**Kick-off: long-reach trimming arm**

Moulding shops want to trim flash and edges from large plastic parts without a person standing at the cut. They need a floor-mounted six-axis robot arm with a long reach. We plan 300 a year.

**Work**
- Payload 20 kg, with its centre of mass up to 100 mm in front of the tool face, anywhere in reach.
- With that payload, a steady cutting force of 50 N, applied 125 mm in front of the tool face.
- Reach 2.1 m, from the arm's vertical axis to the wrist centre.
- Parts stand round the arm: 280 degrees of swing. The tool must tilt 100 degrees either way from straight.
- Speeds: 100 deg/s about the vertical axis, 120 deg/s at shoulder and elbow, 240 deg/s at each wrist axis.

**Site**
- The shops' hoists allow 320 kg.
- The foot must stay within 550 x 500 mm. Fittings and plugs may project at the back.
- Chips, plastic dust and splashes: IP54.

**Safety and power loss**
- If one of the three main axes runs away, a mechanical stop must end its travel.
- The arm must hold its pose when power fails, and still know its position after a year switched off.

**Interfaces**
- Floor: four M16 anchors on a 310 mm square.
- Tool face: ISO 9409-1-80-6-M8.
- Our control cabinet stands apart. It gives six three-phase drive outputs at 230 V, plus 24 V and 5 V, through two size 16B rectangular connectors.

Processes and suppliers are open. Please come back with a layout, the load on every axis, and a plain list of what is met and what isn't.

## Design

**What 20 kg at full stretch asks of each joint**

The worst pose is the arm level and straight. I estimate the upper arm at 44 kg, elbow and forearm at 34, wrist at 13, and tilting head at 6.

- Shoulder: 9.81 x (20 x 2.27 + 6 x 2.1 + 13 x 1.9 + 34 x 1.15 + 44 x 0.4) = about 1,370 N m.
- Elbow, forearm level: 9.81 x (20 x 1.385 + 6 x 1.19 + 13 x 1.0 + 34 x 0.27) = about 560 N m.
- Wrist bend: 20 x 9.81 x 0.275 = 54 N m, and 59 with the head itself. Roll sees the same when the head is bent sideways.

The 50 N cut adds about 115, 70 and 15 N m to these. Sideways, it asks 50 x 2.395 = 120 N m of the swing's 980. Loads on the flange's own axis don't turn it.

**One open chain, with a drive at each joint**

A parallel rod could move the elbow's motor and reducer down to the shoulder. That takes 15.5 x 9.81 x 0.88 = 134 N m off the shoulder, a tenth of its load. But a parallelogram goes flat every 180 degrees, and I want 175 degrees of elbow travel: 100 up, because the straight arm needs 84, and 75 down for work near the base. The rod would end 2.5 degrees from dead centre at both ends, so the elbow carries its own drive.

The upper arm is 880 mm long. The wrist centre lies 1,110 mm along the forearm, whose axis runs 110 mm above the elbow's. With the shoulder 100 mm forward of the vertical axis, the reach is 100 + 880 + 1,115 = 2,095 mm.

**Iron below the shoulder, aluminium beyond it**

Base and turret ring are grey iron, and the turret is ductile iron. Their mass costs the shoulder nothing. Upper arm, elbow, forearm and wrist are A356-T6; iron at the same walls would weigh about 2.6 times as much, all of it on the shoulder.

At 300 a year I sand-cast these housings over cores, which gives closed hollow shapes without metal dies. It asks for draft, about 3 mm of stock on machined faces, and main walls of 7 mm or more. The forearm is a tube of 110 mm with a 7 mm wall. The elbow's 1,500 N m peak gives 1,500,000 / 54,900 = 27 MPa in the plain tube; its flange, screw seats and belt port are still to be worked out, with fatigue.

**Swinging the arm round its own cables**

Fourteen cables leave the base. Outside it, they would need a loop that survives 310 degrees of swing. I take them up the middle through a fixed steel tube with a 52 mm bore.

The 2 kW motor therefore stands behind the axis. It drives a 24-tooth pinion, a 92-tooth gear and a hollow cycloidal reducer of 36.75 to 1, 141 to 1 in all. The motor could give 9.5 x 141 x 0.8 = 1,070 N m; the reducer limits this to 980. With about 257 kg m2 at full stretch, the arm reaches 110 deg/s in about half a second.

**Bolting strong reducers to soft castings**

The shoulder has a 3 kW motor and 125 to 1: 14.3 x 125 x 0.85 = 1,520 N m, rated 1,500. The elbow has 1.5 kW and 145.6 to 1, limited by its reducer to 600.

Twelve M12 screws hold the upper arm on the shoulder's output. Their radii add up to 0.615 m, so 54 kN of preload and a friction of 0.15 hold 5,000 N m, against a peak of 4,000. Heads alone would crush the aluminium at that preload, so each group of four bears on a 10 mm steel plate. The elbow's nine M10 bear on a steel ring. A pilot centres each joint, and one diamond pin clocks it.

**Roll at the far end of the forearm**

I could keep all three wrist motors at the elbow and send nested shafts through the forearm. That saves the elbow 3.2 x 9.81 x 0.94 = 30 N m, about 5 percent, but it needs three shafts inside one another and two more pairs of bevel gears in the wrist, and each pair adds play. I put only the roll motor in the elbow. A belt and one hollow aluminium shaft take its power to a strain wave unit at the forearm's front end. The cables for the last two motors run through that shaft, inside a guide tube that turns with the wrist.

The other two 400 W motors lie across the wrist housing.

- Roll: 1.27 x 1.25 x 80 x 0.65 = 82 N m.
- Bend: 1.27 x 100 x 0.65 = 82 N m.
- Flange: a belt, a shaft through the bend axis, a mitre pair and 50 to 1, limited by its reducer to 25 N m.

The flange's belt passes the bend axis, so the controller has to correct one for the other.

**Keeping dust out and the position in**

A lip seal closes the roll joint, and another keeps the swing gears' grease out of the cable tube. O-rings seal the reducer and motor seats of the three main axes, and gaskets the covers. At the bend joint a disc turns 1.5 mm from a milled face; this is a gap and no contact seal.

The cables are clamped on both sides of the three main joints. They loop freely behind shoulder and elbow, in spiral guards. The leads for the three small motors part at a connector behind the elbow's cover.

All six motors are bought with a brake and a multi-turn encoder. A 2.6 Ah cell keeps the turn counts at about 0.15 mA: 2.6 / 0.00015 = 17,300 hours. It sits outside the connector panel under its own lid, away from live parts. Reducers, belts, bearings, seals and connectors are bought too.

**Build order and the one awkward belt**

Turret, ring and swing reducer are joined first, lowered onto the base and screwed from below. Shoulder drive, upper arm and elbow follow. The forearm is built on the bench with its roll drive, then bolted to the elbow by ten M8 screws. Wrist, head, cables and covers come last. A 6 mm pin, put through one link into the next, sets the zero of each axis.

The roll belt lies deep inside. Its motor plate has three screws, all reachable through the elbow's window, so a new belt goes in without parting the arm. The wrist's leads are unplugged for this, which cuts their encoders off from the battery, so all three wrist axes are zeroed again. The other two belts lie under the wrist's covers.

**Against the brief**

- Payload 20 kg: within every rating on estimated masses, but by under a tenth at shoulder and elbow; the links are to be weighed. Shoulder 1,370 of 1,500 N m, elbow 560 of 600, roll and bend 59 of 82.
- Cut of 50 N with full payload: missed at the elbow when the forearm is level, where it asks 630 N m of 600. A 17 kg tool brings this to 590. Roll and bend need 74 of 82. The shoulder needs about 1,485 of 1,500, to be tested. Before release the elbow needs a motor and reducer that together give at least 700 N m, a tenth over the estimate, and still reach 120 deg/s. The shoulder then needs a stronger drive too, as its last 15 N m carry only 1.7 kg more at the elbow. The model still has the 600 N m elbow drive and the 1,500 N m shoulder drive.
- Reach: 2,095 mm, which is 2.1 m as rated but 5 mm short if read exactly. The buyer has to say which; the second needs a forearm 5 mm longer.
- Swing and tilt: met, with 310 degrees for 280 and 115 for 100 either way.
- Speeds: met without load. Swing 110 for 100, shoulder 144 and elbow 134 for 120; roll 273, bend 300 and flange 336 for 240 deg/s. Lifting the full load at full stretch at 120 deg/s takes 1,370 x 2.1 / 0.85 = 3.4 kW from the 3 kW shoulder motor, so its stronger drive must give this too. Roll and bend take 59 x 4.2 / 0.65 = 380 W of 400; their motors' torque at that speed is to be checked.
- Mass: 250 kg is an estimate from arms of this reach, but the sum over the links is nearer 285. Both are under 320, but the stronger drives will add to them; to be weighed.
- Foot: met, 477 x 444 mm within 550 x 500.
- IP54: to be tested, the bend and flange joints first. The flange joint and the disc side of the bend have no contact seal in the model; one that leaks needs it.
- Stops: fitted 2 degrees beyond each end of the three main axes; their strength is to be tested. At the shoulder, links and load alone bring 0.5 x 228 x 2.51 x 2.51 = 720 J to one 25 x 20 mm buffer, so buffers and lugs must first be sized for that, plus the motor's spinning rotor and its push. The wrist axes have software limits only.
- Holding the pose: a brake on every motor; to be tested under load. Brake torques aren't specified yet; the shoulder's must hold 1,370 / 125 = 11 N m.
- Position memory: met by calculation, nearly two years with a fresh cell.
- Anchors, tool face and connectors: met, with four 18 mm holes on a 310 mm square, six M8 on an 80 mm circle and two size 16B.

Three weak spots remain. The controller must keep the shoulder under 2,300 N m at long reach to spare the swing bearing, and the forearm under 1.5 g to spare the roll bearing. The turret may also hide a shrink void behind the stop's pad, so the first casting gets sectioned there.

design.py (build123d, millimetres) builds the pieces and their assembly, and ends with product, the parts list, where each made piece names the folder of its shop programs. Its other words: bodies: what moves as one, the first standing still; joins: how the copies of a body hold; joints: a tree, each at 0 in the pose drawn; couples: gears, screws, belts and cables; cables: drawn only; order: each copy with the way it comes from, and how far; show: about six seconds of the product at work; stands: false if it is held, hung or bolted down; mounted: what a wall, door or bench holds; yearly: how many are made in a year; spec: the ratings, loads, sizes and flows of such a product; drives: what moves each axis; tools: tool points with their payload. Part 1 of 5:

FILE: design.py
"""Six-axis long-reach trimming arm, 20 kg payload, 2.1 m to the wrist centre."""

import functools
import math
from typing import NamedTuple

from build123d import *


# ---------------------------------------------------------------- kinds of size

class Holes(NamedTuple):
    """Holes made from the side `way`, from a face at `at`. kind: drill, ream, tap, or sink (flat bottom). over: metal above that face.
    swing: the angle and the centre about which they are turned in plan."""
    way: str
    at: float
    spots: list
    d: float
    depth: float
    kind: str = "drill"
    through: bool = False
    over: float = 0
    fine: float = 0
    swing: tuple = (0, (0, 0))

    @property
    def pitch(self):
        return self.fine or SCREW_SIZES[self.d].pitch

    @property
    def drilled(self):
        return self.depth + (3 * self.pitch if self.kind == "tap" and not self.through else 0)

    @property
    def places(self):
        angle, centre = self.swing
        return [Pos(centre) * Rot(0, 0, angle) * facing(self.way, self.at, spot).location for spot in self.spots]


class Seat(NamedTuple):
    """A round bore or face, cut from the side `way` between the levels top and floor. lead: chamfer at its mouth. island: what stays in its middle."""
    way: str
    spot: tuple
    d: float
    top: float
    floor: float
    lead: float = 0
    island: float = 0


class Flat(NamedTuple):
    """A face or pocket with an outline of (a, b, radius) corners, cut from the side `way` between the levels top and floor."""
    way: str
    corners: list
    top: float
    floor: float


class Turned(NamedTuple):
    """A turned piece about z: its outside, its bore and its circlip grooves as (diameter, from, to) steps. A bore of 0 is solid.
    A step may end with the diameter and the length of a long lead-in at its top."""
    outside: list
    inside: list
    grooves: tuple = ()


class Stop(NamedTuple):
    """A rubber buffer on a cast lug, seen in plan. What it meets lies on the ray from `centre` at `angle`, and reaches `half` toward the lug; side: 1 if that is anticlockwise.
    span: where the lug's face starts and ends along the ray. z: the buffer's height."""
    centre: tuple
    angle: float
    side: int
    half: float
    span: tuple
    z: float

    def spot(self, along, behind, radius=0):
        """The corner that lies so far behind the lug's machined face."""
        return swung([(along, self.side * (self.half + BUFFER[1] + behind), radius)], self.angle, self.centre)[0]

    def face(self, way, top):
        start, end = self.span[0] - 4, self.span[1] + 4
        return Flat(way, [self.spot(start, 0), self.spot(end, 0), self.spot(end, -8), self.spot(start, -8)], top, self.z + (BUFFER[0] / 2 + 1.5) * (-1 if way == "+Z" else 1))

    @property
    def tap(self):
        return Holes("-Y" if self.side > 0 else "+Y", self.side * (self.half + BUFFER[1]), [(sum(self.span) / 2, self.z)], BUFFER_STUD[0], BUFFER_STUD[1] + 2, "tap", swing=(self.angle, self.centre))


class Clip(NamedTuple):
    """Rubber-lined cable clamp. arm: from its screw to the bundle's middle."""
    bore: float
    arm: float

    @property
    def height(self):
        return self.bore / 2 + CLIP_BAND


class Plate(NamedTuple):
    """A direction plate, rolled to a radius: its arc, the angle of its middle, its height, the level of its lower edge and its thickness."""
    radius: float
    arc: float
    middle: float
    height: float
    z: float
    sheet: float = 0.8


class Screw(NamedTuple):
    pitch: float
    head: float
    key: float
    hole: float
    sink: float


class Servo(NamedTuple):
    """AC servo motor: z = 0 is the flange's face, the shaft points up. stator, brake, encoder: lengths of its three sections. plug: its height."""
    frame: float
    flange: float
    pilot: float
    spigot: float
    pcd: float
    screw: float
    shaft: float
    reach: float
    key: float
    stator: float
    brake: float
    encoder: float
    plug: float
    plug_at: float
    kg: float
    rating: str


class Cycloidal(NamedTuple):
    """Cycloidal reducer: z = 0 is the seat of the case's flange, the output face lies at z = face, the case ends at z = -back. port: the grease hole."""
    od: float
    flange: float
    body: float
    back: float
    face: float
    output: float
    input: float
    case_spots: list
    case_screw: float
    output_spots: list
    output_screw: float
    port: tuple
    ratio: float
    kg: float
    rating: str
    dowel_spots: list = ()
    dowel: float = 0


class StrainWave(NamedTuple):
    """Hollow strain wave unit: z = 0 is the seat of the flange, the output face lies at z = face, the input end at z = -end."""
    size: int
    od: float
    flange: float
    body: float
    back: float
    face: float
    end: float
    output: float
    shaft: float
    bore: float
    input: float
    case_spots: list
    case_screw: float
    output_spots: list
    output_screw: float
    input_spots: list
    input_screw: float
    grams: tuple


def polar(radius, angle, centre=(0, 0)):
    return centre[0] + radius * math.cos(math.radians(angle)), centre[1] + radius * math.sin(math.radians(angle))


def circle_of(pcd, count, start=0, centre=(0, 0)):
    return [polar(pcd / 2, start + 360 * k / count, centre) for k in range(count)]


def grid_of(across, along, centre=(0, 0)):
    return [(centre[0] + a * across / 2, centre[1] + b * along / 2) for a, b in ((1, 1), (-1, 1), (-1, -1), (1, -1))]


def mirrored(spots):
    return spots + [(-a, b) for a, b in spots[::-1]]


def one_of(holes, k):
    return holes._replace(spots=[holes.spots[k]])


def collar_seat(holes):
    """The counterbore for a diamond pin's collar, in the last of a set of holes."""
    return one_of(holes, -1)._replace(d=holes.d + COLLAR_SEAT[0], depth=COLLAR_SEAT[1], kind="sink")


def shifted(spots, centre):
    return [(centre[0] + a, centre[1] + b, *rest) for a, b, *rest in spots]


def swung(corners, angle, centre=(0, 0)):
    return [(*polar(math.hypot(a, b), math.degrees(math.atan2(b, a)) + angle, centre), *rest) for a, b, *rest in corners]


def oblong(a0, a1, b0, b1, radius=0):
    return [(a0, b0, radius), (a1, b0, radius), (a1, b1, radius), (a0, b1, radius)]


def square(size, radius=0, centre=(0, 0)):
    return shifted(oblong(-size / 2, size / 2, -size / 2, size / 2, radius), centre)


def lug_between(first, second):
    """The cast outline of a lug with a buffer at each end; the second lies anticlockwise of the first."""
    return [first.spot(along, -LUG_STOCK, 3) for along in first.span] + [second.spot(along, -LUG_STOCK, 3) for along in second.span[::-1]]


def key_seat(shaft, key, middle):
    width, length = key
    return Flat("+X", oblong(-width / 2, width / 2, middle - length / 2, middle + length / 2, width / 2), shaft / 2, shaft / 2 - KEYS[width][1])


def belt_centres(teeth, small, large):
    """Distance between two pulleys under a belt of so many teeth."""
    straight = (teeth - (small + large) / 2) * BELT_PITCH / 4
    return straight + math.sqrt(straight ** 2 - ((large - small) * BELT_PITCH / math.tau) ** 2 / 2)


def pulley_size(teeth):
    return teeth * BELT_PITCH / math.pi - 2 * BELT_LAND


# ---------------------------------------------------------------- axes

J2 = (100, 378)  # shoulder axis: forward of J1, above the floor
ARM_LENGTH = 880
ELBOW_OFFSET = 110  # J3 to the forearm's axis
FOREARM_LENGTH = 1110  # J3 to the wrist centre
FLANGE_REACH = 175  # wrist centre to the tool face
ARM_LEAN = 32.5
FOREARM_RISE = 5.5
J1_RANGE, J2_RANGE, J3_RANGE = (-155, 155), (-90, 65), (-75, 100)  # from ahead, from upright, and from square to the upper arm
OVERRUN = 2  # degrees from the end of a range to its buffer
ZERO_PIN = 6  # one pin sets the zero of each axis: it goes through a reamed hole in one link into the next
CENTRE = (0, 0)
J3 = (0, -ELBOW_OFFSET)  # in the frame of elbow and forearm, whose x is the J4 axis
STOCK = 3  # on the machined faces of castings
LEAD = 1  # lead-in of the large bores
PLAY = 0.03  # taken off a spigot that slides into its bore
WIDE_PLAY = 0.05  # more play in a pilot that is too large for the boring head and is milled round
TIGHT = 0.02  # a bearing's seat grips its ring by this
SHAFT_TIGHT = 0.005  # a 12 mm shaft, ISO 286 k5, grips the rings that turn with it by this
EDGE = 0.5  # chamfer of turned edges
DRILL_POINT = 118

# ---------------------------------------------------------------- bought parts

SCREW_SIZES = {3: Screw(0.5, 5.5, 2.5, 3.4, 6.5), 4: Screw(0.7, 7, 3, 4.5, 8), 5: Screw(0.8, 8.5, 4, 5.5, 10), 6: Screw(1, 10, 5, 6.6, 11),
               8: Screw(1.25, 13, 6, 9, 15), 10: Screw(1.5, 16, 8, 11, 18), 12: Screw(1.75, 18, 10, 13.5, 20)}  # ISO 4762, ISO 273

CAP_SCREW, WASHER_SCREW, SET_SCREW, TAPER_PLUG = "ISO4762", "ISO10644", "ISO4026", "DIN906"
CAPTIVE_WASHER = (9, 0.8)  # outside and thickness, ISO 10644 for M4; it bridges a motor plate's slot
KEYS = {3: (3, 1.8), 4: (4, 2.5), 5: (5, 3), 6: (6, 3.5), 8: (7, 4)}  # DIN 6885 width: height, depth in the shaft

J1_MOTOR = Servo(130, 14, 110, 5, 145, 8, 22, 57, 6, 135, 58, 42, 36, 95, 10.5, "AC servo motor 130, 2 kW, 9.5 N m, up to 3000 rpm, 230 V")
J2_MOTOR = Servo(150, 16, 130, 5, 165, 10, 28, 57, 8, 190, 58, 62, 70, 75, 16, "AC servo motor 150, 3 kW, 14.3 N m, up to 3000 rpm, 230 V")
J3_MOTOR = Servo(110, 12, 95, 5, 130, 8, 19, 55, 6, 170, 34, 28, 40, 145, 7.5, "AC servo motor 110, 1.5 kW, 5 N m, up to 3500 rpm, 230 V")
WRIST_MOTOR = Servo(60, 7, 50, 3, 70, 5, 14, 30, 5, 68, 34, 24, 9, 54, 1.6, "AC servo motor 60, 400 W, 1.27 N m, up to 5000 rpm, 230 V")

J2_BOLT_GROUP, J2_GROUPS = [(66, 0), (52, 15), (35, 0), (52, -15)], (60, 180, 300)  # radius and angle of four screws; where the three groups lie
J1_REDUCER = Cycloidal(250, 22, 200, 27, 46, 180, 71, circle_of(233, 14), 10, circle_of(142, 9, 20), 12, (85, 0), 36.75, 19.5, "hollow cycloidal reducer, 980 N m")
J2_REDUCER = Cycloidal(256, 22, 206, 22, 81, 190, J2_MOTOR.shaft, circle_of(232, 16, 11.25), 10,
                       [polar(r, a + group) for group in J2_GROUPS for r, a in J2_BOLT_GROUP], 12, (-28, 48), 125, 22, "cycloidal reducer, 1600 N m", circle_of(136, 1, 90), 10)
J3_REDUCER = Cycloidal(184, 16, 148, 18, 36, 134, J3_MOTOR.shaft, circle_of(166, 16, 11.25), 8, circle_of(80, 9), 10, (-61, 0), 145.6, 8, "cycloidal reducer, 600 N m", circle_of(114, 1, 90), 8)
WAVE_32 = StrainWave(32, 147, 11, 115, 32.5, 25, 39.5, 97, 44, 36, 54, circle_of(132, 12, 15), 5, circle_of(72, 12, 15), 5, circle_of(45, 6, 30), 4, (3060, 900, 400))  # its bearing carries 580 N m
WAVE_25 = StrainWave(25, 115, 9, 90, 27.5, 21, 33.5, 76, 35, 29, 42, circle_of(102, 12, 7.5), 4, circle_of(57, 12, 15), 4, circle_of(35.5, 6), 3, (1428, 420, 200))
WAVE_20 = StrainWave(20, 95, 8, 74, 25.5, 19, 31.5, 62, 26, 21, 34, circle_of(84, 12, 15), 3, circle_of(46, 8, 22.5), 4, circle_of(27.5, 6), 3, (880, 260, 130))
J4_RATIO, J5_RATIO, J6_RATIO = 80, 100, 50
UNIT_GAP = 0.4  # between the parts of a bought unit that turn in each other
WAVE_INPUT_THREAD = 4.5

BELT_PITCH, BELT_WIDTH, BELT_BACK, BELT_LAND = 5, 9, 1.15, 0.57  # HTD 5M; back and land lie outside and inside the pitch line
BELT_TOOTH = [(1.35, 0), (0.7, 1.8)]  # half width, depth
GROOVE_WIDTH, GROOVE_DEPTH = 3.2, 2.2
MOTOR_TEETH, J4_TEETH, J5_TEETH, J6_TEETH = 32, 40, 32, 40
J4_BELT, J5_BELT, J6_BELT = 64, 86, 118  # teeth
PULLEY_FACE, PULLEY_RIM, PULLEY_FLANGE, PULLEY_HUB = 10.5, 1, 56, (28, 10)
BELT_LINE = 23.25  # motor's flange to the middle of its belt
MITRE_MODULE, MITRE_TEETH, MITRE_FACE, MITRE_BACK, MITRE_HUB, MITRE_BORE = 1.25, 20, 5, 23, 20, 10
MITRE_KEY, MITRE_KEY_Z, MITRE_SCREW_Z = (3, 10), 17.5, 19  # each gear sits on a key, which its set screw bears on
MITRE_SHIM = (MITRE_BORE, 16, 0.5)  # DIN 988, behind each gear; chosen from 0.1 to 1 thick to set the mesh

J1_BEARING, J4_BEARING, J5_BEARING, GUIDE_BEARING = (70, 90, 10), (50, 65, 7), (80, 100, 10), (25, 32, 4)  # bore, outside, width
BEARING_6001, BEARING_6201 = (12, 28, 8), (12, 32, 10)
J1_SEAL, J4_SEAL = (60, 80, 8), (100, 115, 9)
CIRCLIPS = {12: (1, 11.5, 1.8, 3.3), 80: (2.5, 76.5, 7.4, 8.6)}  # DIN 471 shaft: thickness, groove, width, lug
CORD, CORD_CHAMFER, CORD_SUNK = 2, 2.75, 0.8  # O-rings lie in the corner behind a chamfer
BUFFER, BUFFER_STUD, LUG_STOCK = (25, 20), (6, 12), 2  # diameter and length of a hard stop's rubber, and of its stud; stock on its lug
EYE_THREAD = 12  # for the eye bolts that lift the arm, which come out again
EARTH_WASHER = (5.3, 10, 0.5)  # bore, outside, thickness; DIN 137
LUG_RING, LUG_SLEEVE = (5.3, 9.5, 0.8), (4.9, 6.5, 17.8)  # crimp terminal: its ring likewise; diameter, start and end of its sleeve
NIPPLE_THREAD, NIPPLE_PITCH, NIPPLE_DEPTH, GREASE_WAY = 10, 1, 8, 5
PLUG_THREAD, PLUG_PITCH, PLUG_LENGTH, PLUG_TAPER, PLUG_MAKE_UP = 10, 1, 8, 16, 2  # DIN 906: its taper thread seals, and stops it, in a parallel one; the last turns are made with the key
STEEL_GRAMS = 0.00785  # of a cubic millimetre
DOWEL_ROOM = 1  # under a dowel that is pressed home
DIAMOND_PRESS = 0.02  # a diamond pin's shank is ground to ISO 286 p6, and is pressed into an H7 hole
COLLAR, COLLAR_SEAT = (3, 1.9), (4, 2)  # its collar, and the counterbore in which the next piece traps it: diameter over the pin's, and height
DIAMOND_LAND, DIAMOND_FLANK = 0.15, 30  # a diamond pin's head: the width of its two lands, in diameters, and the angle of its flanks
GASKET, GASKET_SHEET = 1, 1.2  # squeezed and free
SLEEVE = 24  # polyamide spiral guard over the free loops of the harness, which keeps them from sagging
SMALL_CLIP, LARGE_CLIP, CLIP_WIDTH, CLIP_BAND, CLIP_LEGS = Clip(SLEEVE, 24), Clip(40, 29), 15, 2.8, 2  # for the cables beyond J2, and for all in a rubber insert
GRIP_SQUEEZE, CLIP_SQUEEZE = 1, 0.4  # on the rubber inserts that seal and hold the cables, and on those in the lined clips

# ---------------------------------------------------------------- base

FOOT_HALF, FOOT_CORNER, FOOT_UNDER, FOOT_TOP = 222, 120, 8, 28
BASE_BACK, BOX_TOP, DECK_TOP, DECK_UNDER = -255, 162, 128, 108
BASE_WALL, BASE_FLOOR, BASE_MOUTH = 9, 20, 300
FOOT = [(BASE_BACK - 6, -FOOT_HALF, 10), (FOOT_CORNER, -FOOT_HALF, 14), (FOOT_HALF, -FOOT_CORNER, 14), (FOOT_HALF, FOOT_CORNER, 14), (FOOT_CORNER, FOOT_HALF, 14), (BASE_BACK - 6, FOOT_HALF, 10)]
FOOT_PAD = [(219, 100, 6), (219, 119, 10), (119, 219, 10), (100, 219, 6), (100, 160, 8), (160, 100, 8)]
BASE_SECTIONS = [(FOOT_TOP - 3, 214, 85, (162, 97), 137), (DECK_TOP, 175, 62, (156, 72), 130)]  # height, flat, its half width, its root, the round corner
BOX = [(BASE_BACK - 6, -FOOT_HALF, 10), (-184, -FOOT_HALF, 12), (-181, -128, 34), (-90, -124, 0), (-90, 124, 0), (-181, 128, 34), (-184, FOOT_HALF, 12), (BASE_BACK - 6, FOOT_HALF, 10)]
RING_ROOM = 180  # radius that the box leaves to the turret ring
PANEL_WINDOW = oblong(-168, 168, 36, 132, 12)
J1_FACE = 124  # the J1 reducer's output face
TUBE_OD, TUBE_ID, TUBE_PILOT, TUBE_FLANGE, TUBE_TOP, TUBE_LEAD = 60, 52, 64, (92, 6), 246, (56, 5.5)  # the lead-in for the seal is that of DIN 3760
TUBE_BUSH = (47, 60, 5, 14)  # rounds the tube's lower mouth: its bore, its collar's diameter and height, its length in the tube
BASE_STOPS = [Stop(CENTRE, side * (J1_RANGE[1] + OVERRUN), side, 15, (188, 227), 178) for side in (1, -1)]  # the dog meets them
BASE_LUG, BASE_LUG_TOP, EARTH_ANGLE = lug_between(*BASE_STOPS), 192, 200
PANEL, PANEL_SHEET = oblong(-190, 190, 16, 152, 6), 4
PANEL_SPOTS = [(y, z) for z in (24, 144) for y in (-180, -38, 38, 180)] + [(-180, 106), (180, 106)]
FLOOR_PLATE, FLOOR_SHEET, FLOOR_SEAT = 340, 2, 10  # the plate is bedded in sealant

BASE_FEET = Flat("-Z", square(2 * FOOT_HALF), -STOCK, 0)
BASE_FLOOR_SEAT = Seat("-Z", CENTRE, FLOOR_PLATE + 4, -STOCK, FLOOR_SEAT)
BASE_DECK_FACE = Seat("-Z", CENTRE, 170, DECK_UNDER - STOCK, DECK_UNDER)
BASE_TUBE_BORE = Seat("-Z", CENTRE, TUBE_PILOT, DECK_UNDER, DECK_TOP + 1, CORD_CHAMFER)
BASE_PILOT = Seat("+Z", CENTRE, J1_REDUCER.output + WIDE_PLAY, DECK_TOP, J1_FACE, 0.5)
BASE_PANEL_FACE = Flat("-X", oblong(-FOOT_HALF - 9, FOOT_HALF + 9, -9, BOX_TOP + 9), BASE_BACK - 8, BASE_BACK)
ANCHOR_HOLES = Holes("-Z", 0, grid_of(310, 310), 18, FOOT_TOP, through=True)
ANCHOR_FACES = Holes("+Z", FOOT_TOP, ANCHOR_HOLES.spots, 40, 2, "sink")
BASE_OUTPUT_HOLES = Holes("-Z", DECK_UNDER, [(a, -b) for a, b in J1_REDUCER.output_spots], 13.5, J1_FACE - DECK_UNDER + 4, through=True)
BASE_TUBE_TAPS = Holes("-Z", DECK_UNDER, circle_of(79, 4, 45), 5, 9, "tap")
BASE_EARTH_TAP = Holes("-Z", DECK_UNDER, [polar(60, EARTH_ANGLE)], 5, 9, "tap")  # in a bare face
BASE_FLOOR_TAPS = Holes("-Z", FLOOR_SEAT, circle_of(322, 6), 4, BASE_FLOOR - FLOOR_SEAT, "tap", True)
BASE_PANEL_TAPS = Holes("-X", BASE_BACK, PANEL_SPOTS, 5, 10, "tap")
BASE_STOP_FACES = [stop.face("+Z", BASE_LUG_TOP) for stop in BASE_STOPS]
BASE_ZERO_HOLE = Holes("-X", BASE_LUG[1][0] - 1, [(0, BASE_STOPS[0].z)], ZERO_PIN, BASE_LUG[0][0] - BASE_LUG[1][0] + 2, "ream", True)
BASE_EYE_FACES = Holes("+Z", FOOT_TOP, grid_of(232, 392), 32, 2, "sink")
BASE_EYE_TAPS = Holes("+Z", FOOT_TOP - BASE_EYE_FACES.depth, BASE_EYE_FACES.spots, EYE_THREAD, FOOT_TOP - BASE_EYE_FACES.depth, "tap", True)
BASE_DOWEL_HOLES = Holes("-Z", 0, [(196, 116), (196, -116)], 12, FOOT_TOP, "ream", True)  # find the same place on the floor again
BASE_NIPPLE_FACE = Flat("+Z", oblong(176, 196, -15, 15, 6), DECK_TOP, 104)
BASE_NIPPLE_TAP = Holes("+X", BASE_NIPPLE_FACE.corners[0][0], [(0, 114)], NIPPLE_THREAD, NIPPLE_DEPTH, "tap", fine=NIPPLE_PITCH)
BASE_GREASE_WAY = Holes("+X", BASE_NIPPLE_TAP.at, BASE_NIPPLE_TAP.spots, 8, 94)
BASE_GREASE_RISER = Holes("+Z", J1_FACE, [J1_REDUCER.port], GREASE_WAY, 9)

PLUG_SPOTS = [(-114, 64), (114, 64)]  # power, signal; insert, cut-out and screws are those of size 16B
PLUG_FLANGE, PLUG_HOUSING, PLUG_HOOD, PLUG_INSERT, PLUG_SCREWS = (114, 70, 6), (94, 62, 60), (88, 52, 150), (84, 34, 16), (103, 32)  # width, height, reach from the panel
BOARD_SIZE, BOARD_SCREWS, BOARD_SPOT, BOARD_SHEET, STANDOFF = (90, 56), (82, 48), (0, 70), 1.6, (4.2, 10)
BOARD_SOCKETS, BOARD_HEADER, BOARD_BATTERY = [(x, y) for y in (-21, -9) for x in (-22, 0, 22)], (16, 6), (-26, 20)  # to the encoders, the cabinet and the battery
BATTERY_BOX, BATTERY_SPOT, BATTERY_WALL, BATTERY_EARS = (84, 30, 18), (0, 118), 3, 4  # outside the panel: the cell is changed under a lid of its own, away from all that is live
BATTERY_SCREWS, BATTERY_LID_SCREWS = mirrored([(47.5, 0)]), mirrored([(37.5, 0)])
CELL, CELL_START, BATTERY_NECK, BATTERY_NECK_X = (14.5, 50.5), -19, (9, 5, 6), -28  # size AA; the neck takes the leads through the panel: its outside, bore and length
BRACKET, BRACKET_SHEET, BRACKET_SPOT = (44, 32, 124), 4, (-78, 92)  # holds the harness behind the panel: its width, foot and arm
PANEL_BACK = BASE_BACK - GASKET - PANEL_SHEET
PANEL_HOLES = Holes("+Z", PANEL_SHEET, PANEL_SPOTS, 5.5, PANEL_SHEET, through=True)
PANEL_CUTOUTS = [shifted(oblong(-PLUG_INSERT[0] / 2 - 1, PLUG_INSERT[0] / 2 + 1, -PLUG_INSERT[1] / 2 - 1, PLUG_INSERT[1] / 2 + 1, 3), spot) for spot in PLUG_SPOTS]
PLUG_SCREW_SPOTS = [spot for plug in PLUG_SPOTS for spot in grid_of(*PLUG_SCREWS, plug)]
BRACKET_HOLES = Holes("+Z", BRACKET_SHEET, mirrored([(12, 22)]), 4.5, BRACKET_SHEET, through=True)
BRACKET_TAP = Holes("-Y", 0, [(-12, BRACKET[2] - 10)], 6, BRACKET_SHEET, "tap", True)
PANEL_TAPS = Holes("+Z", PANEL_SHEET, PLUG_SCREW_SPOTS + shifted(BATTERY_SCREWS, BATTERY_SPOT) + shifted(BRACKET_HOLES.spots, BRACKET_SPOT), 4, PANEL_SHEET, "tap", True)
PANEL_STANDOFF_HOLES = Holes("+Z", PANEL_SHEET, grid_of(*BOARD_SCREWS, BOARD_SPOT), STANDOFF[0], PANEL_SHEET, through=True)
PANEL_NECK_SPOTS, PANEL_NECK_HOLE = shifted([(BATTERY_NECK_X, 0)], BATTERY_SPOT), BATTERY_NECK[0] + 0.5
BATTERY_LID_TAPS = Holes("+Z", BATTERY_BOX[2], BATTERY_LID_SCREWS, 3, 7, "tap")
FLOOR_HOLES = Holes("+Z", FLOOR_SHEET, BASE_FLOOR_TAPS.spots, 4.5, FLOOR_SHEET, through=True)
BOARD_HOLES = Holes("+Z", BOARD_SHEET, grid_of(*BOARD_SCREWS), 3.2, BOARD_SHEET, through=True)
CABLE_TUBE = Turned([(TUBE_FLANGE[0], -TUBE_FLANGE[1], 0), (TUBE_PILOT - PLAY, 0, 14), (TUBE_OD, 14, TUBE_TOP - DECK_UNDER, *TUBE_LEAD)], [(TUBE_ID, -TUBE_FLANGE[1], TUBE_TOP - DECK_UNDER)])
TUBE_HOLES = Holes("-Z", -TUBE_FLANGE[1], BASE_TUBE_TAPS.spots, 5.5, TUBE_FLANGE[1], through=True)

# ---------------------------------------------------------------- turret

RING_OD, RING_UNDER, RING_TOP = 350, 140, 192
RING_HOLLOW = (131, 152)  # radii of the cast hollow round the reducer, at its floor and its mouth
J1_SEAT = J1_FACE + J1_REDUCER.face
RING_PCD = 326
RING_SPOTS = circle_of(RING_PCD, 16, 11.25)
RING_UNDER_FACE = Seat("-Z", CENTRE, RING_OD + 16, RING_UNDER - STOCK, RING_UNDER)
RING_RECESS = Seat("-Z", CENTRE, J1_REDUCER.od + 6, J1_SEAT - STOCK, J1_SEAT)
RING_BORE = Seat("-Z", CENTRE, J1_REDUCER.body + WIDE_PLAY, J1_SEAT, RING_TOP + STOCK + 1, CORD_CHAMFER)
RING_TOP_FACE = Seat("+Z", CENTRE, RING_OD + 16, RING_TOP + STOCK, RING_TOP)
RING_RIM = Seat("+Z", CENTRE, RING_OD + 16, RING_TOP, RING_UNDER, island=RING_OD)
RING_GROOVE = Seat("+Z", CENTRE, 305, RING_TOP, RING_TOP - 1.5, island=299)
RING_HOLES = Holes("-Z", RING_UNDER, RING_SPOTS, 11, RING_TOP - RING_UNDER + STOCK, through=True)
RING_SINKS = Holes("-Z", RING_UNDER, RING_SPOTS, SCREW_SIZES[10].sink, 5, "sink")  # the heads pass 7 over the cast deck
RING_DOWEL_HOLE = Holes("+Z", RING_TOP, circle_of(RING_PCD, 1, 90), 8, 11, "ream")  # its pin clocks the ring, and its zero hole, to the turret
RING_TAPS = Holes("-Z", J1_SEAT, J1_REDUCER.case_spots, 10, RING_TOP - J1_SEAT + STOCK, "tap", True)
RING_ZERO_HOLE = Holes("-X", -RING_OD / 2, BASE_ZERO_HOLE.spots, ZERO_PIN, 12, "ream")
RING_CLAMPS = Holes("+Z", RING_TOP, [RING_TAPS.spots[k] for k in (0, 4, 7, 11)], 16, 5)  # sunk for the screws that hold it on the mill
J1_PLATE = Plate(RING_OD / 2, 44, -88, 26, 160, sheet=1)

GEAR_MODULE, GEAR_TEETH, PINION_TEETH, GEAR_BACKLASH = 2, 92, 24, 0.08
GEAR_Z, GEAR_WIDTH, GEAR_BORE, GEAR_PILOT, GEAR_SPOTS = 206, 16, 64, 74, circle_of(96, 6)
PINION_Z, PINION_WIDTH, PINION_HUB, END_WASHER = 204, 20, 38, (32, 4)
J1_MOTOR_SPOT, J1_MOTOR_Z = (-GEAR_MODULE * (GEAR_TEETH + PINION_TEETH) / 2, 0), 262
J1_BEARING_Z, J1_BEARING_FLOAT = GEAR_Z + GEAR_WIDTH + 2, 1  # the reducer locates the gear, and the outer ring floats under the floor of its seat
CENTRE_GEAR = Turned([(GEAR_PILOT - PLAY, -3, 0), (GEAR_MODULE * (GEAR_TEETH + 2), 0, GEAR_WIDTH), (J1_BEARING[0] + 5, GEAR_WIDTH, GEAR_WIDTH + 2), (J1_BEARING[0] + TIGHT, GEAR_WIDTH + 2, GEAR_WIDTH + 11.5)],
                     [(GEAR_BORE, -3, GEAR_WIDTH + 11.5)])
GEAR_SINKS, GEAR_HOLES = Holes("+Z", GEAR_WIDTH, GEAR_SPOTS, 11, 7, "sink"), Holes("+Z", GEAR_WIDTH, GEAR_SPOTS, 6.6, GEAR_WIDTH, through=True)
PINION_LENGTH = J1_MOTOR_Z - J1_MOTOR.spigot - 1 - PINION_Z
PINION = Turned([(GEAR_MODULE * (PINION_TEETH + 2), 0, PINION_WIDTH), (PINION_HUB, PINION_WIDTH, PINION_LENGTH)], [(J1_MOTOR.shaft, 0, PINION_LENGTH)])
INPUT_WEB, INPUT_END = 12, 8  # the input gears of J2 and J3 sit on their motors' shafts: the web under the screw, and how far they reach past the reducer's seat
CABLE_ENTRY = (TUBE_PILOT, 10)  # rubber insert above the tube: it shuts the base, and turns the cables with the turret clear of the tube's rim
J2_SEAT, J2_MOTOR_Y, J2_BOSS, SHROUD_FLOOR = -55, 90, 154, 4
TURRET_DISC = [(0, RING_TOP - STOCK, 0), (RING_OD / 2, RING_TOP - STOCK, 0), (RING_OD / 2, 219, 4), (115, 224, 8), (111, 250, 12), (0, 257, 0)]
TURRET_WALL = [(-40, 200, 0), (188, 200, 5), (248, 288, 50), (248, 518, 140), (-40, 518, 140)]
SHROUD_END, SHROUD_TAPER = 205, [4, 4, 4, 30, 4]
SHROUD_SIDE = [(-5, 195, 0), (48, 195, 0), (198, 305, 14), (196, 400, 14), (118, 414, 20), (112, 530, 0), (-5, 530, 0)]  # y, z
SHROUD_POCKET = [(-60, 228, 0), (190, 228, 10), (231, 292, 40), (231, 484, 120), (-60, 484, 0)]
TURRET_STUBS = [((-10, 10, 198, 214), RING_OD / 2 - 4, RING_OD / 2 + 1), ((76, 100, 487, 498), 110, 116)]  # span, root and top of what is left of the casting's two feet
SHROUD_BACK = 40  # behind this the far side is open for the harness
MOTOR_PAD = oblong(-184, -44, 200, J1_MOTOR_Z + STOCK + 2, 4)
FRONT_STOP = [(108, 202, 0), (160, 202, 4), (213, 259, 5), (192, 281, 5), (160, 258, 6)]
REAR_WEB = oblong(-130, -20, 202, 296, 4)
REAR_STOP = [(-142, 302, 7), (-85, 272, 7), (-14, 290, 7), (-23, 329, 3), (-53, 316, 4), (-114, 334, 7)]
REAR_RIB = [(-44, 202, 4), (-17, 202, 4), (-17, 292, 6), (-26, 323, 3), (-44, 315, 3)]  # ties the rear stop to the wall
FRONT_STOP_Y, REAR_STOP_Y, REAR_RIB_Y, REAR_WEB_Y, REAR_WEB_BACK = -122, -122, -112, -92, -75
ZERO_LUG, J2_ZERO = oblong(36, 68, 480, 526, 3), (146, 110)  # radius and angle of the pin, which goes in with the arm upright
CLIP_LUG, CLIP_LUG_Y = oblong(-39, -10, 329, 418, 8), 10
POST, POST_SHEET = [(-39, 364, 5), (-14, 364, 5), (-14, 542, 5), (-66, 542, 5), (-66, 518, 10), (-39, 488, 20)], 6  # it holds the shoulder's loop above the turret's crown
POST_HOLES, POST_TAP = Holes("+Z", POST_SHEET, [(-27, 376), (-27, 404)], 6.6, POST_SHEET, through=True), Holes("+Z", POST_SHEET, [(-54, 522)], 6, POST_SHEET, "tap", True)
POST_CLIP_LEAN = 30  # back from upright
DOG_FACE, DOG_SHEET, DOG_Z = 200, 15, 217
DOG = [(-12, 168, 5), (12, 168, 5), (17, 204, 8), (58, 204, 10), (58, 230, 10), (-58, 230, 10), (-58, 204, 10), (-17, 204, 8)]  # in a crash its tongue bends and takes up the blow; it is then renewed
DOG_PAD = oblong(150, DOG_FACE + STOCK + 2, 199, 236, 4)
GEAR_ROOM = [(0, 170, 0), (97, 170, 0), (97, 237, 8), (58, 239, 6), (54, 222, 4), (29, 222, 0), (28, 275, 30), (8, 325, 6), (0, 325, 0)]
PINION_WELL, WELL_MOUTH, WELL_FLARE = 58, 92, (206, 226)  # it widens between these levels, and hollows the motor's pad
COUPLING_ROOM = [(0, J2_SEAT - 20, 0), (100, J2_SEAT - 20, 0), (100, -10, 10), (62, -10, 8), (62, J2_MOTOR_Y + 25, 0), (0, J2_MOTOR_Y + 25, 0)]

TURRET_UNDER_FACE = Seat("-Z", CENTRE, RING_OD + 16, RING_TOP - STOCK - 4, RING_TOP)
TURRET_PILOT = Seat("-Z", CENTRE, J1_REDUCER.body + WIDE_PLAY, RING_TOP, RING_TOP + 8, LEAD)
TURRET_BOSS_FACE = Seat("-Z", CENTRE, 124, J1_BEARING_Z - 3, J1_BEARING_Z + 1)
TURRET_BEARING_SEAT = Seat("-Z", CENTRE, J1_BEARING[1] + PLAY, TURRET_BOSS_FACE.floor, J1_BEARING_Z + J1_BEARING[2] + J1_BEARING_FLOAT, 0.5)
TURRET_SEAL_SEAT = Seat("-Z", CENTRE, J1_SEAL[1], TURRET_BEARING_SEAT.floor, TURRET_BEARING_SEAT.floor + J1_SEAL[2], 0.5)
TURRET_TUBE_WAY = Seat("-Z", CENTRE, TUBE_PILOT, TURRET_SEAL_SEAT.floor, TUBE_TOP + 2 + CABLE_ENTRY[1], 0.5)
TURRET_MOTOR_FACE = Flat("+Z", oblong(-206, -47, -68.5, 92, 20), J1_MOTOR_Z + STOCK + 3, J1_MOTOR_Z)
TURRET_MOTOR_PILOT = Seat("+Z", J1_MOTOR_SPOT, J1_MOTOR.pilot + WIDE_PLAY, J1_MOTOR_Z, J1_MOTOR_Z - 6, CORD_CHAMFER)
TURRET_J2_FACE = Seat("-Y", J2, J2_REDUCER.od + 4, J2_SEAT - 28, J2_SEAT)
TURRET_J2_BORE = Seat("-Y", J2, J2_REDUCER.body + WIDE_PLAY, J2_SEAT, J2_SEAT + J2_REDUCER.back + 2, CORD_CHAMFER)
TURRET_J2_MOTOR_FACE = Flat("+Y", square(J2_BOSS + 10, 10, J2), J2_MOTOR_Y + STOCK, J2_MOTOR_Y)
TURRET_J2_MOTOR_PILOT = Seat("+Y", J2, J2_MOTOR.pilot + WIDE_PLAY, J2_MOTOR_Y, J2_MOTOR_Y - 7, CORD_CHAMFER)
TURRET_DOG_FACE = Flat("-Z", oblong(DOG_FACE, DOG_FACE + 22, -84, 84, 10), RING_TOP, 232)
TURRET_RING_TAPS = Holes("-Z", RING_TOP, RING_SPOTS, 10, 17, "tap")
TURRET_DOWEL_HOLE = RING_DOWEL_HOLE._replace(way="-Z")
TURRET_MOTOR_TAPS = Holes("+Z", J1_MOTOR_Z, circle_of(J1_MOTOR.pcd, 4, 45, J1_MOTOR_SPOT), 8, 14, "tap")
TURRET_J2_TAPS = Holes("-Y", J2_SEAT, shifted(J2_REDUCER.case_spots, J2), 10, 21, "tap")
TURRET_J2_MOTOR_TAPS = Holes("+Y", J2_MOTOR_Y, circle_of(J2_MOTOR.pcd, 4, 45, J2), J2_MOTOR.screw, 17, "tap")
TURRET_DOG_TAPS = Holes("+X", DOG_FACE, [(y, DOG_Z) for y in (-44, -16, 16, 44)], 8, 13, "tap")
DOG_HOLES = Holes("+Z", DOG_SHEET, TURRET_DOG_TAPS.spots, 9, DOG_SHEET, through=True)
TURRET_STOP_TAPS = Holes("-Y", REAR_STOP_Y, [(-116, 304), (-90, 288)], 8, 14, "tap")  # for a block that shortens the shoulder's travel
TURRET_PLUG_TAP = Holes("+Z", 252, [(0, 82), (0, -82)], PLUG_THREAD, 17, "tap", True, over=1, fine=PLUG_PITCH)  # let the old grease out of J1, on both sides of the gear
TURRET_VENT_TAP = Holes("+Z", 517, [(88, -21)], PLUG_THREAD, 15, "tap", over=1, fine=PLUG_PITCH)  # and out of J2
TURRET_VENT_WAY = Holes("+Z", TURRET_VENT_TAP.at, TURRET_VENT_TAP.spots, GREASE_WAY, 42, through=True)
TURRET_CLIP_TAPS = Holes("+Y", CLIP_LUG_Y, [(-32, 342), *POST_HOLES.spots], 6, 12, "tap")
TURRET_EYE_TAP = Holes("+Z", 517, [(116, -16)], EYE_THREAD, 22, "tap", over=1)  # lifts the turret onto the base
TURRET_ZERO_HOLE = Holes("-Y", J2_SEAT + 2, [polar(*J2_ZERO, J2)], ZERO_PIN, -J2_SEAT - 2, "ream", True)

# ---------------------------------------------------------------- upper arm: x along it, z away from the turret

ARM_HUBS = (120, 88)  # radii at J2 and J3
ARM_WIDTHS = [(170, 114), (340, 102), (540, 90), (730, 86)]  # x, half width
ARM_FACE, ARM_PARTING, ARM_J3_FACE = 130, 138, 118
ARM_LEVELS = [(ARM_FACE, ARM_FACE, 5, 5), (ARM_PARTING, ARM_PARTING, 0, 0), (212, 180, 4, 3), (254, 208, 29, 25)]  # z at J2 and J3, inset at J2 and J3
ARM_ROOM_LEVELS = [(139, 139, 10, 10), (209, 177, 13, 12), (245, 194, 34, 28)]
ARM_ROOM_ENDS, ARM_CREASES = (150, 771), (24, 8)
ARM_J3 = (ARM_LENGTH, 0)
ARM_J2_RECESS, ARM_J2_FLOOR = [(0, 0, 83), (92, -24, 46), (92, 24, 46)], 162
ARM_J3_RECESS, ARM_CAP_Z = [(ARM_LENGTH, 0, 57), (796, 30, 12), (796, -30, 12)], 178
ARM_J3_WELL = [(19, ARM_CAP_Z + 6, 0), (20, 147, 4), (51, 147, 3), (52, ARM_CAP_Z + 6, 0)]
ARM_J2_WINDOW, ARM_J3_WINDOW = oblong(-30, 30, 176, 222, 12), oblong(-30, 30, 146, 186, 10)
ARM_FLUTE, ARM_FLUTE_FLOOR = [(325, 0, 20), (775, -14, 6), (775, 14, 6)], (253, 205)  # floor: z at J2 and J3
ARM_NOTCHES = [(24, 100, 212), (790, 68, 181)]  # x, inner wall, floor
ARM_PORTS, ARM_PORT, PORT_GROMMET = [(200, 0), (700, 20)], 56, (47, 65, 3)  # harness in and out; the grommet's bore, lip and lip's height
ARM_CLIPS, ARM_EARTH = [(262, SMALL_CLIP.arm), (638, 20 + SMALL_CLIP.arm)], (290, -60)
ARM_BOSSES, ARM_BOSS, ARM_BOSS_Z = ARM_CLIPS + [ARM_EARTH], 28, 126
ELBOW_RIBS, ELBOW_RIB_HALF = [(30, 146), (64, 146), (156, 138)], 16  # angle about J3 and outer end
ARM_LUG_Z, ARM_BUFFER_Z = 90, 105
J2_STOPS = [Stop(CENTRE, -side * 44.5, side, 0, (128, 166), ARM_BUFFER_Z) for side in (1, -1)]  # they meet the turret's front and rear stops
J3_STOPS = [Stop(ARM_J3, rib + end + side * OVERRUN - 90, side, ELBOW_RIB_HALF - 2, (106, 140), ARM_BUFFER_Z)
            for (rib, _), end, side in ((ELBOW_RIBS[-1], J3_RANGE[1], 1), (ELBOW_RIBS[0], J3_RANGE[0], -1))]
J2_LUG = [(128, -LUG_STOCK), (166, -LUG_STOCK), (162, 54), (115, 54)]  # along the ray, and behind the buffer's seat
ARM_LUGS = [[stop.spot(*corner, 4) for corner in J2_LUG[::stop.side]] for stop in J2_STOPS] + [lug_between(*J3_STOPS)]
ARM_STOP_BLOCK, ARM_STOP_BLOCK_Z = oblong(730, 790, -110, 0, 14), 148  # solid metal under the lug for J3
J3_ZERO = (116, 141)  # radius and angle of the pin, which goes into the elbow's last rib with the forearm 75 degrees up

ARM_J2_FACE = Seat("-Z", CENTRE, 224, ARM_FACE - STOCK - 1, ARM_FACE - 1)
ARM_J2_PILOT = Seat("-Z", CENTRE, J2_REDUCER.output + WIDE_PLAY, ARM_J2_FACE.floor, J2_REDUCER.face - J2_SEAT, 0.5)
ARM_J3_SEAT = Seat("-Z", ARM_J3, 176, ARM_J3_FACE - STOCK, ARM_J3_FACE)
J3_SEAT = -88
ARM_J3_PILOT = Seat("-Z", ARM_J3, J3_REDUCER.output + WIDE_PLAY, ARM_J3_FACE, J3_REDUCER.face - J3_SEAT, 0.5)
ARM_BOSS_FACES = Holes("-Z", ARM_BOSS_Z, ARM_BOSSES, ARM_BOSS + 2, 0, "sink", over=STOCK)
ARM_CLIP_TAPS, ARM_EARTH_TAP = Holes("-Z", ARM_BOSS_Z, ARM_CLIPS, 6, 13, "tap"), Holes("-Z", ARM_BOSS_Z, [ARM_EARTH], 5, 9, "tap")  # the earth's boss is left bare
ARM_STOP_FACES = [stop.face("-Z", ARM_LUG_Z) for stop in J2_STOPS + J3_STOPS]
ARM_J2_ZERO_HOLE = Holes("-Z", ARM_LUG_Z, [polar(J2_ZERO[0], J2_ZERO[1] - 90)], ZERO_PIN, 12, "ream")
ARM_J3_ZERO_HOLES = Holes("-Z", ARM_FACE, [polar(J3_ZERO[0], side * J3_ZERO[1], ARM_J3) for side in (1, -1)], ZERO_PIN, ARM_NOTCHES[1][2] - ARM_FACE, "ream", True)  # one in each notch
ARM_CLAMP_HOLES = Holes("-Z", ARM_FACE, [(120, 24), (120, -24)], 6.6, ARM_J2_FLOOR + 4 - ARM_FACE, through=True)  # with those, they hold the casting on the mill
# Steel plates spread the output screws' preload over the casting, to about 110 MPa; friction then holds 5000 N m at J2 and 2100 N m at J3. The pilots centre the arm, and a diamond pin clocks each output
J2_PRESSURE_PLATE, J2_PRESSURE_SHEET = [(*polar(*spot), rim) for spot, rim in zip(J2_BOLT_GROUP, (12, 17, 17, 17))], 10  # one under each group of screws
J3_PRESSURE_RING = (62, 98, 6)  # bore, outside, thickness
J2_PRESSURE_HOLES = Holes("+Z", J2_PRESSURE_SHEET, [polar(*spot) for spot in J2_BOLT_GROUP], 13.5, J2_PRESSURE_SHEET, through=True)
J3_PRESSURE_HOLES = Holes("+Z", J3_PRESSURE_RING[2], J3_REDUCER.output_spots, 11, J3_PRESSURE_RING[2], through=True)
ARM_J2_PLATE_SEAT = Seat("+Z", CENTRE, 160, ARM_J2_FLOOR + 4, ARM_J2_FLOOR - 4)
ARM_J2_HOLES = Holes("-Z", ARM_J2_PILOT.floor, J2_REDUCER.output_spots, 13.5, ARM_J2_FLOOR - ARM_J2_PILOT.floor, through=True)
ARM_J3_RING_SEAT = Seat("+Z", ARM_J3, J3_PRESSURE_RING[1] + 3, 150, 144, island=J3_PRESSURE_RING[0] - 4)
ARM_J3_HOLES = Holes("-Z", ARM_J3_PILOT.floor, shifted(J3_REDUCER.output_spots, ARM_J3), 11, 24, through=True)
ARM_J2_DOWEL_HOLE = Holes("-Z", ARM_J2_PILOT.floor, J2_REDUCER.dowel_spots, J2_REDUCER.dowel, 15, "ream")
ARM_J3_DOWEL_HOLE = Holes("-Z", ARM_J3_PILOT.floor, shifted(J3_REDUCER.dowel_spots, ARM_J3), J3_REDUCER.dowel, 13, "ream")
ARM_CAP_SEAT = Seat("+Z", ARM_J3, 42, ARM_CAP_Z + STOCK, ARM_CAP_Z)
ARM_CAP_TAP = Holes("+Z", ARM_CAP_Z, [ARM_J3], 8, 16, "tap")
ARM_NIPPLE_FACE = Holes("+Z", ARM_CAP_Z + STOCK, shifted([J3_REDUCER.port], ARM_J3), 16, 2, "sink")
ARM_NIPPLE_TAPS = [Holes("+Z", at, spots, NIPPLE_THREAD, NIPPLE_DEPTH, "tap", fine=NIPPLE_PITCH)
                   for at, spots in ((ARM_J2_PLATE_SEAT.floor, [J2_REDUCER.port]), (ARM_NIPPLE_FACE.at - ARM_NIPPLE_FACE.depth, ARM_NIPPLE_FACE.spots))]
ARM_GREASE_WAYS = [Holes("+Z", tap.at, tap.spots, GREASE_WAY, tap.at - pilot.floor, through=True) for tap, pilot in zip(ARM_NIPPLE_TAPS, (ARM_J2_PILOT, ARM_J3_PILOT))]
CAP, CAP_SHEET, CAP_BOSS, CAP_PLUG = [(0, 0, 53), (-62, 24, 12), (-62, -24, 12)], (4.5, 8), (40, 12), (28, 30, 1.5)  # sheet: from, to; boss: diameter, height; plug: hole, head, height
CAP_RECESS = Seat("+Z", CENTRE, CAP_PLUG[0], CAP_BOSS[1], 3, 0.5)
CAP_HOLE, CAP_NIPPLE_HOLE = Holes("+Z", CAP_BOSS[1], [CENTRE], 9, CAP_BOSS[1], through=True), Holes("+Z", CAP_SHEET[1], [J3_REDUCER.port], 16, CAP_SHEET[1], through=True)

# ---------------------------------------------------------------- elbow and forearm

ELBOW_HALF, ELBOW_FLAT, ELBOW_WALL, ELBOW_FRONT = 80, 54, 7, 276
ELBOW = [(-101, -211, 100), (84, -211, 90), (200, -130, 50), (ELBOW_FRONT + STOCK, -114, 0), (ELBOW_FRONT + STOCK, 69, 0), (76, 56, 50), (-101, -36, 70)]
ELBOW_CHAMFERS = [4, 16, 18, 0.5, 30, 22, 4]
ELBOW_ROOM = [(20, -110, 10), (110, -176, 10), (199, -122, 20), (251, -111, 8), (251, 54, 8), (78, 48, 40), (-20, -3, 10)]
ELBOW_ROOM_CHAMFERS = [1, 14, 16, 1, 27, 20, 1]
J3_BOSS, J3_MOTOR_Y, J3_MOTOR_BAY = 198, 25, oblong(-130, 66, -240, -44, 16)
J3_ROOM = [(0, J3_SEAT - 22, 0), (71, J3_SEAT - 22, 0), (71, -58, 3), (86, -52, 6), (86, 14, 8), (44, 14, 3), (44, J3_MOTOR_Y + 25, 0), (0, J3_MOTOR_Y + 25, 0)]
ELBOW_RIB_STARTS, ELBOW_RIB_Y = (80, 103), -116  # radii at which a rib starts in the ring round J3 and above it
ELBOW_THICK = 66  # the wall behind the first rib and round the window begins here
ELBOW_PADS, ELBOW_PAD_Z = (118, 212), 68
ELBOW_MOUTH = oblong(-55, 55, -106, 36, 8)
COVER, COVER_SHEET, COVER_Y, COVER_WINDOW, GROMMET_SPOT, GROMMET = oblong(88, 242, -92, 36, 12), 2, 82, oblong(106, 224, -74, 18, 12), (140, -8), 30
COVER_SPOTS = [(x, z) for z in (-83, 27) for x in (97, 165, 233)]
SOCKET, SOCKET_EARS, SOCKET_SCREWS, SOCKET_STANDOFF = (38, 24), (11, 3), mirrored([(26, 0)]), (7.1, 25)  # diameters and lengths; every lead beyond the elbow's cover parts here
ELBOW_PLUG, ELBOW_PLUG_NOSE, ELBOW_PLUG_RING = 22, (32, 10), (44, 16)  # its length behind the socket; diameters and lengths of its nose and its bayonet ring

COVER_STANDOFF_HOLES = Holes("+Z", COVER_SHEET, shifted(SOCKET_SCREWS, GROMMET_SPOT), SOCKET_STANDOFF[0], COVER_SHEET, through=True)
ROOT = [(0, -114.5, 0), (56, -113, 8), (ELBOW_HALF, -96, 8), (ELBOW_HALF, 39, 8), (54, 67.5, 8), (0, 69, 0), (-54, 67.5, 8), (-ELBOW_HALF, 39, 8), (-ELBOW_HALF, -96, 8), (-56, -113, 8)]
ROOT_TOP_SPOTS, ROOT_LOW_SPOTS = [(70, 30), (60, 44), (48, 56)], [(70, -60), (66, -78)]
ROOT_SPOTS, ROOT_DOWELS = mirrored(ROOT_TOP_SPOTS + ROOT_LOW_SPOTS), mirrored([(68, -10)])
ROOT_X, ROOT_FLANGE = ELBOW_FRONT, 16

ELBOW_J3_FACE = Seat("-Y", J3, J3_BOSS + 8, J3_SEAT - STOCK, J3_SEAT)
ELBOW_J3_BORE = Seat("-Y", J3, J3_REDUCER.body + WIDE_PLAY, J3_SEAT, J3_SEAT + J3_REDUCER.back + 2, CORD_CHAMFER)
ELBOW_MOTOR_FACE = Flat("+Y", square(120, 10, J3), J3_MOTOR_Y + STOCK, J3_MOTOR_Y)
ELBOW_MOTOR_PILOT = Seat("+Y", J3, J3_MOTOR.pilot, J3_MOTOR_Y, J3_MOTOR_Y - 6, CORD_CHAMFER)
ELBOW_COVER_FACE = Flat("+Y", oblong(80, 250, -100, 44), COVER_Y + STOCK, COVER_Y)
ELBOW_FRONT_FACE = Flat("+X", oblong(-90, 90, -124, 79), ELBOW_FRONT + STOCK, ELBOW_FRONT)
ELBOW_PAD_FACE = Flat("+Z", oblong(96, 230, -56, 56), ELBOW_PAD_Z + STOCK + 2, ELBOW_PAD_Z)
ELBOW_J3_TAPS = Holes("-Y", J3_SEAT, shifted(J3_REDUCER.case_spots, J3), 8, 17, "tap")
ELBOW_MOTOR_TAPS = Holes("+Y", J3_MOTOR_Y, circle_of(J3_MOTOR.pcd, 4, 45, J3), 8, 15, "tap")
ELBOW_COVER_TAPS = Holes("+Y", COVER_Y, COVER_SPOTS, 4, 9, "tap")
ELBOW_VENT_TAP = Holes("+Y", J3_MOTOR_Y + STOCK, [(-72, J3[1])], PLUG_THREAD, 14, "tap", True, fine=PLUG_PITCH)  # lets the old grease out of J3
ELBOW_CLIP_TAP = Holes("+Y", ELBOW_HALF, [(30, GROMMET_SPOT[1] - SMALL_CLIP.arm)], 6, 12, "tap")
ELBOW_ZERO_HOLE = Holes("-Y", ELBOW_RIB_Y, [polar(J3_ZERO[0], ELBOW_RIBS[-1][0], J3)], ZERO_PIN, 12, "ream")
ELBOW_ROOT_TAPS = Holes("+X", ELBOW_FRONT, ROOT_SPOTS, 8, 16, "tap")
ELBOW_DOWEL_HOLES = Holes("+X", ELBOW_FRONT, ROOT_DOWELS, 6, 11, "ream")
ELBOW_PAD_TAPS = Holes("+Z", ELBOW_PAD_Z, [(x, y) for x in ELBOW_PADS for y in (-33, 33)], 6, 9, "tap")  # for the user's valves and dress pack

MOTOR_PLATE, MOTOR_PLATE_SHEET, MOTOR_PLATE_SCREWS, MOTOR_PLATE_SLOT = oblong(-31, 31, -52, 52, 5), 6, (36, 92), (8.5, 4.5)  # the slots tighten the belt
MOTOR_PLATE_BORE = Seat("+Z", CENTRE, WRIST_MOTOR.pilot, MOTOR_PLATE_SHEET, -0.5)
MOTOR_PLATE_TAPS = Holes("+Z", MOTOR_PLATE_SHEET, circle_of(WRIST_MOTOR.pcd, 4, 45), 5, MOTOR_PLATE_SHEET, "tap", True)
J4_MOTOR_SPOT, J4_MOTOR_X = (0, -belt_centres(J4_BELT, MOTOR_TEETH, J4_TEETH)), ELBOW_FRONT - MOTOR_PLATE_SHEET
# The J4 belt is changed through the elbow's window: the leads are unplugged, the plate's three screws come out, and motor and belt are drawn back over the shaft's end
J4_MOTOR_PLATE = [(-31, -52, 5), (44, -52, 5), (44, -30, 4), (36, -22, 4), (36, 22, 4), (44, 30, 4), (44, 52, 5), (20, 52, 5), (0, 31, 5), (-31, 31, 5)]  # x points at the roll axis
J4_PLATE_SCREWS = [(34, 46), (34, -46), (-14, -46)]  # none lies behind the motor, seen from the window

TUBE_RADIUS, FOREARM_WALL, J4_SEAT, J4_OD = 55, 7, 780, 150
CHIN_SECTIONS = [(ROOT_X + 10, 66, 55, -89, 22), (330, 59.5, 42, -85, 24), (354, 56.5, 28, -52, 24), (384, 53, 14, -30, 21)]  # x, radius on top; the chin's corners: y, z, radius
CHIN_ROOM, CHIN_ROOM_END = [(0, 0, 44), (0, J4_MOTOR_SPOT[1], 35)], 304
J4_BELT_X, J4_BEARING_X, J4_BEARING_FLOAT = J4_MOTOR_X + BELT_LINE, 303, 1
FOREARM_WEB = [(J4_BEARING[1] / 2 - STOCK, 300), (40, 300), (50, 306), (50, 318), (J4_BEARING[1] / 2 - STOCK, 315)]  # carries the roll bearing, in front of the belt
FOREARM_PORT_BOSS, FOREARM_ZERO_PAD = 20, oblong(J4_SEAT - 27, J4_SEAT + 2, -13, 13, 3)
FOREARM_FLARE, RIB_START, RIB_HALF, RIB_HEIGHTS = (734, 764), 630, 4, (-20, 20)
FOREARM_ROOT_FACE = Flat("-X", ELBOW_FRONT_FACE.corners, ROOT_X - STOCK - 2, ROOT_X)
FOREARM_FRONT_FACE = Seat("+X", CENTRE, J4_OD + 10, J4_SEAT + STOCK + 2, J4_SEAT)
FOREARM_BORE = Seat("+X", CENTRE, WAVE_32.body + WIDE_PLAY, J4_SEAT, J4_SEAT - WAVE_32.back - 1, LEAD)
FOREARM_WEB_FACE = Seat("-X", CENTRE, 88, FOREARM_WEB[0][1] - 1, J4_BEARING_X - 1)
FOREARM_BEARING_BORE = Seat("-X", CENTRE, J4_BEARING[1] + PLAY, FOREARM_WEB_FACE.floor, J4_BEARING_X + J4_BEARING[2] + J4_BEARING_FLOAT, 0.5)  # the outer ring floats in it, and its floor keeps the bearing on the pulley
FOREARM_PLATE_TAPS = Holes("-X", ROOT_X, shifted(swung(J4_PLATE_SCREWS, 90), J4_MOTOR_SPOT), 4, 9, "tap")  # in a bare face
FOREARM_HOLES = Holes("-X", ROOT_X, ROOT_SPOTS, 9, ROOT_FLANGE + 1, through=True)
FOREARM_DOWEL_HOLES = Holes("-X", ROOT_X, ROOT_DOWELS, 6, 11, "ream")
FOREARM_REDUCER_TAPS = Holes("+X", J4_SEAT, WAVE_32.case_spots, WAVE_32.case_screw, 11.5, "tap")
FOREARM_PORT_TAP = Holes("+Y", ELBOW_HALF, [(J4_BELT_X, J4_MOTOR_SPOT[1] / 2)], PLUG_THREAD, 14, "tap", fine=PLUG_PITCH)  # a gauge's probe reaches the belt through it
FOREARM_PORT = Holes("+Y", ELBOW_HALF, FOREARM_PORT_TAP.spots, 8, 42, through=True)
FOREARM_SCREW_SEATS = {way: [Flat(way, oblong(ROOT_X + ROOT_FLANGE, ROOT_X + ROOT_FLANGE + 16, z - 12, 84, 5), side * 82, side * (y - 7.5)) for y, z in ROOT_TOP_SPOTS]
                       + [Flat(way, oblong(ROOT_X + ROOT_FLANGE, 352, -90, -48, 5), side * 82, side * 58)] for way, side in (("+Y", 1), ("-Y", -1))}

J4_SHAFT_OD, J4_SHAFT_BORE, J4_SHAFT_END, J4_KEY = 42, 30, 40, (5, 16)  # the ends take the pulley and the hub, each on a key
J4_SHAFT_X, J4_HUB_START, J4_HUB_WEB, J4_HUB_OD = ROOT_X - 14, -31, 4, 62  # the hub's start counts from the reducer's input face
J4_HUB_X = J4_SEAT - WAVE_32.end + J4_HUB_START
J4_SHAFT_TIP, J4_GUIDE_X, J4_SHOULDER_X = J4_HUB_X + 22, J4_SHAFT_X + GUIDE_BEARING[2], J4_BEARING_X + J4_BEARING[2]
J4_SHAFT = Turned([(J4_SHAFT_END - 2 * PLAY, J4_SHAFT_X, J4_SHOULDER_X), (J4_SHAFT_OD, J4_SHOULDER_X, J4_HUB_X), (J4_SHAFT_END - PLAY, J4_HUB_X, J4_SHAFT_TIP)],
                  [(GUIDE_BEARING[1] - TIGHT, J4_SHAFT_X, J4_GUIDE_X), (J4_SHAFT_BORE, J4_GUIDE_X, J4_SHAFT_TIP)])
J4_KEYS_X = (J4_BELT_X, J4_HUB_X + 11)
J4_KEY_SEATS = [key_seat(J4_SHAFT_END, J4_KEY, x) for x in J4_KEYS_X]
J4_HUB = Turned([(J4_HUB_OD, J4_HUB_START, 5)], [(J4_SHAFT_END, J4_HUB_START, -J4_HUB_WEB), (WAVE_32.bore, -J4_HUB_WEB, 0), (WAVE_32.input, 0, 5)])
J4_HUB_SINKS, J4_HUB_HOLES = Holes("-Z", J4_HUB_START, WAVE_32.input_spots, 8, -J4_HUB_START - J4_HUB_WEB, "sink"), Holes("+Z", 0, WAVE_32.input_spots, 4.5, J4_HUB_WEB, through=True)
J4_HUB_TAP = Holes("-X", -J4_HUB_OD / 2, [(0, J4_HUB_START + 11)], 5, 12, "tap", True)
J4_TEETH_X = (J4_BELT_X - PULLEY_FACE / 2, J4_BELT_X + PULLEY_FACE / 2)
J4_PULLEY_LIP = (29, J4_SHAFT_X - 2.5, J4_SHAFT_X - 0.5)  # bore, from, to; it shuts the guide bearing's outer ring into the shaft's end
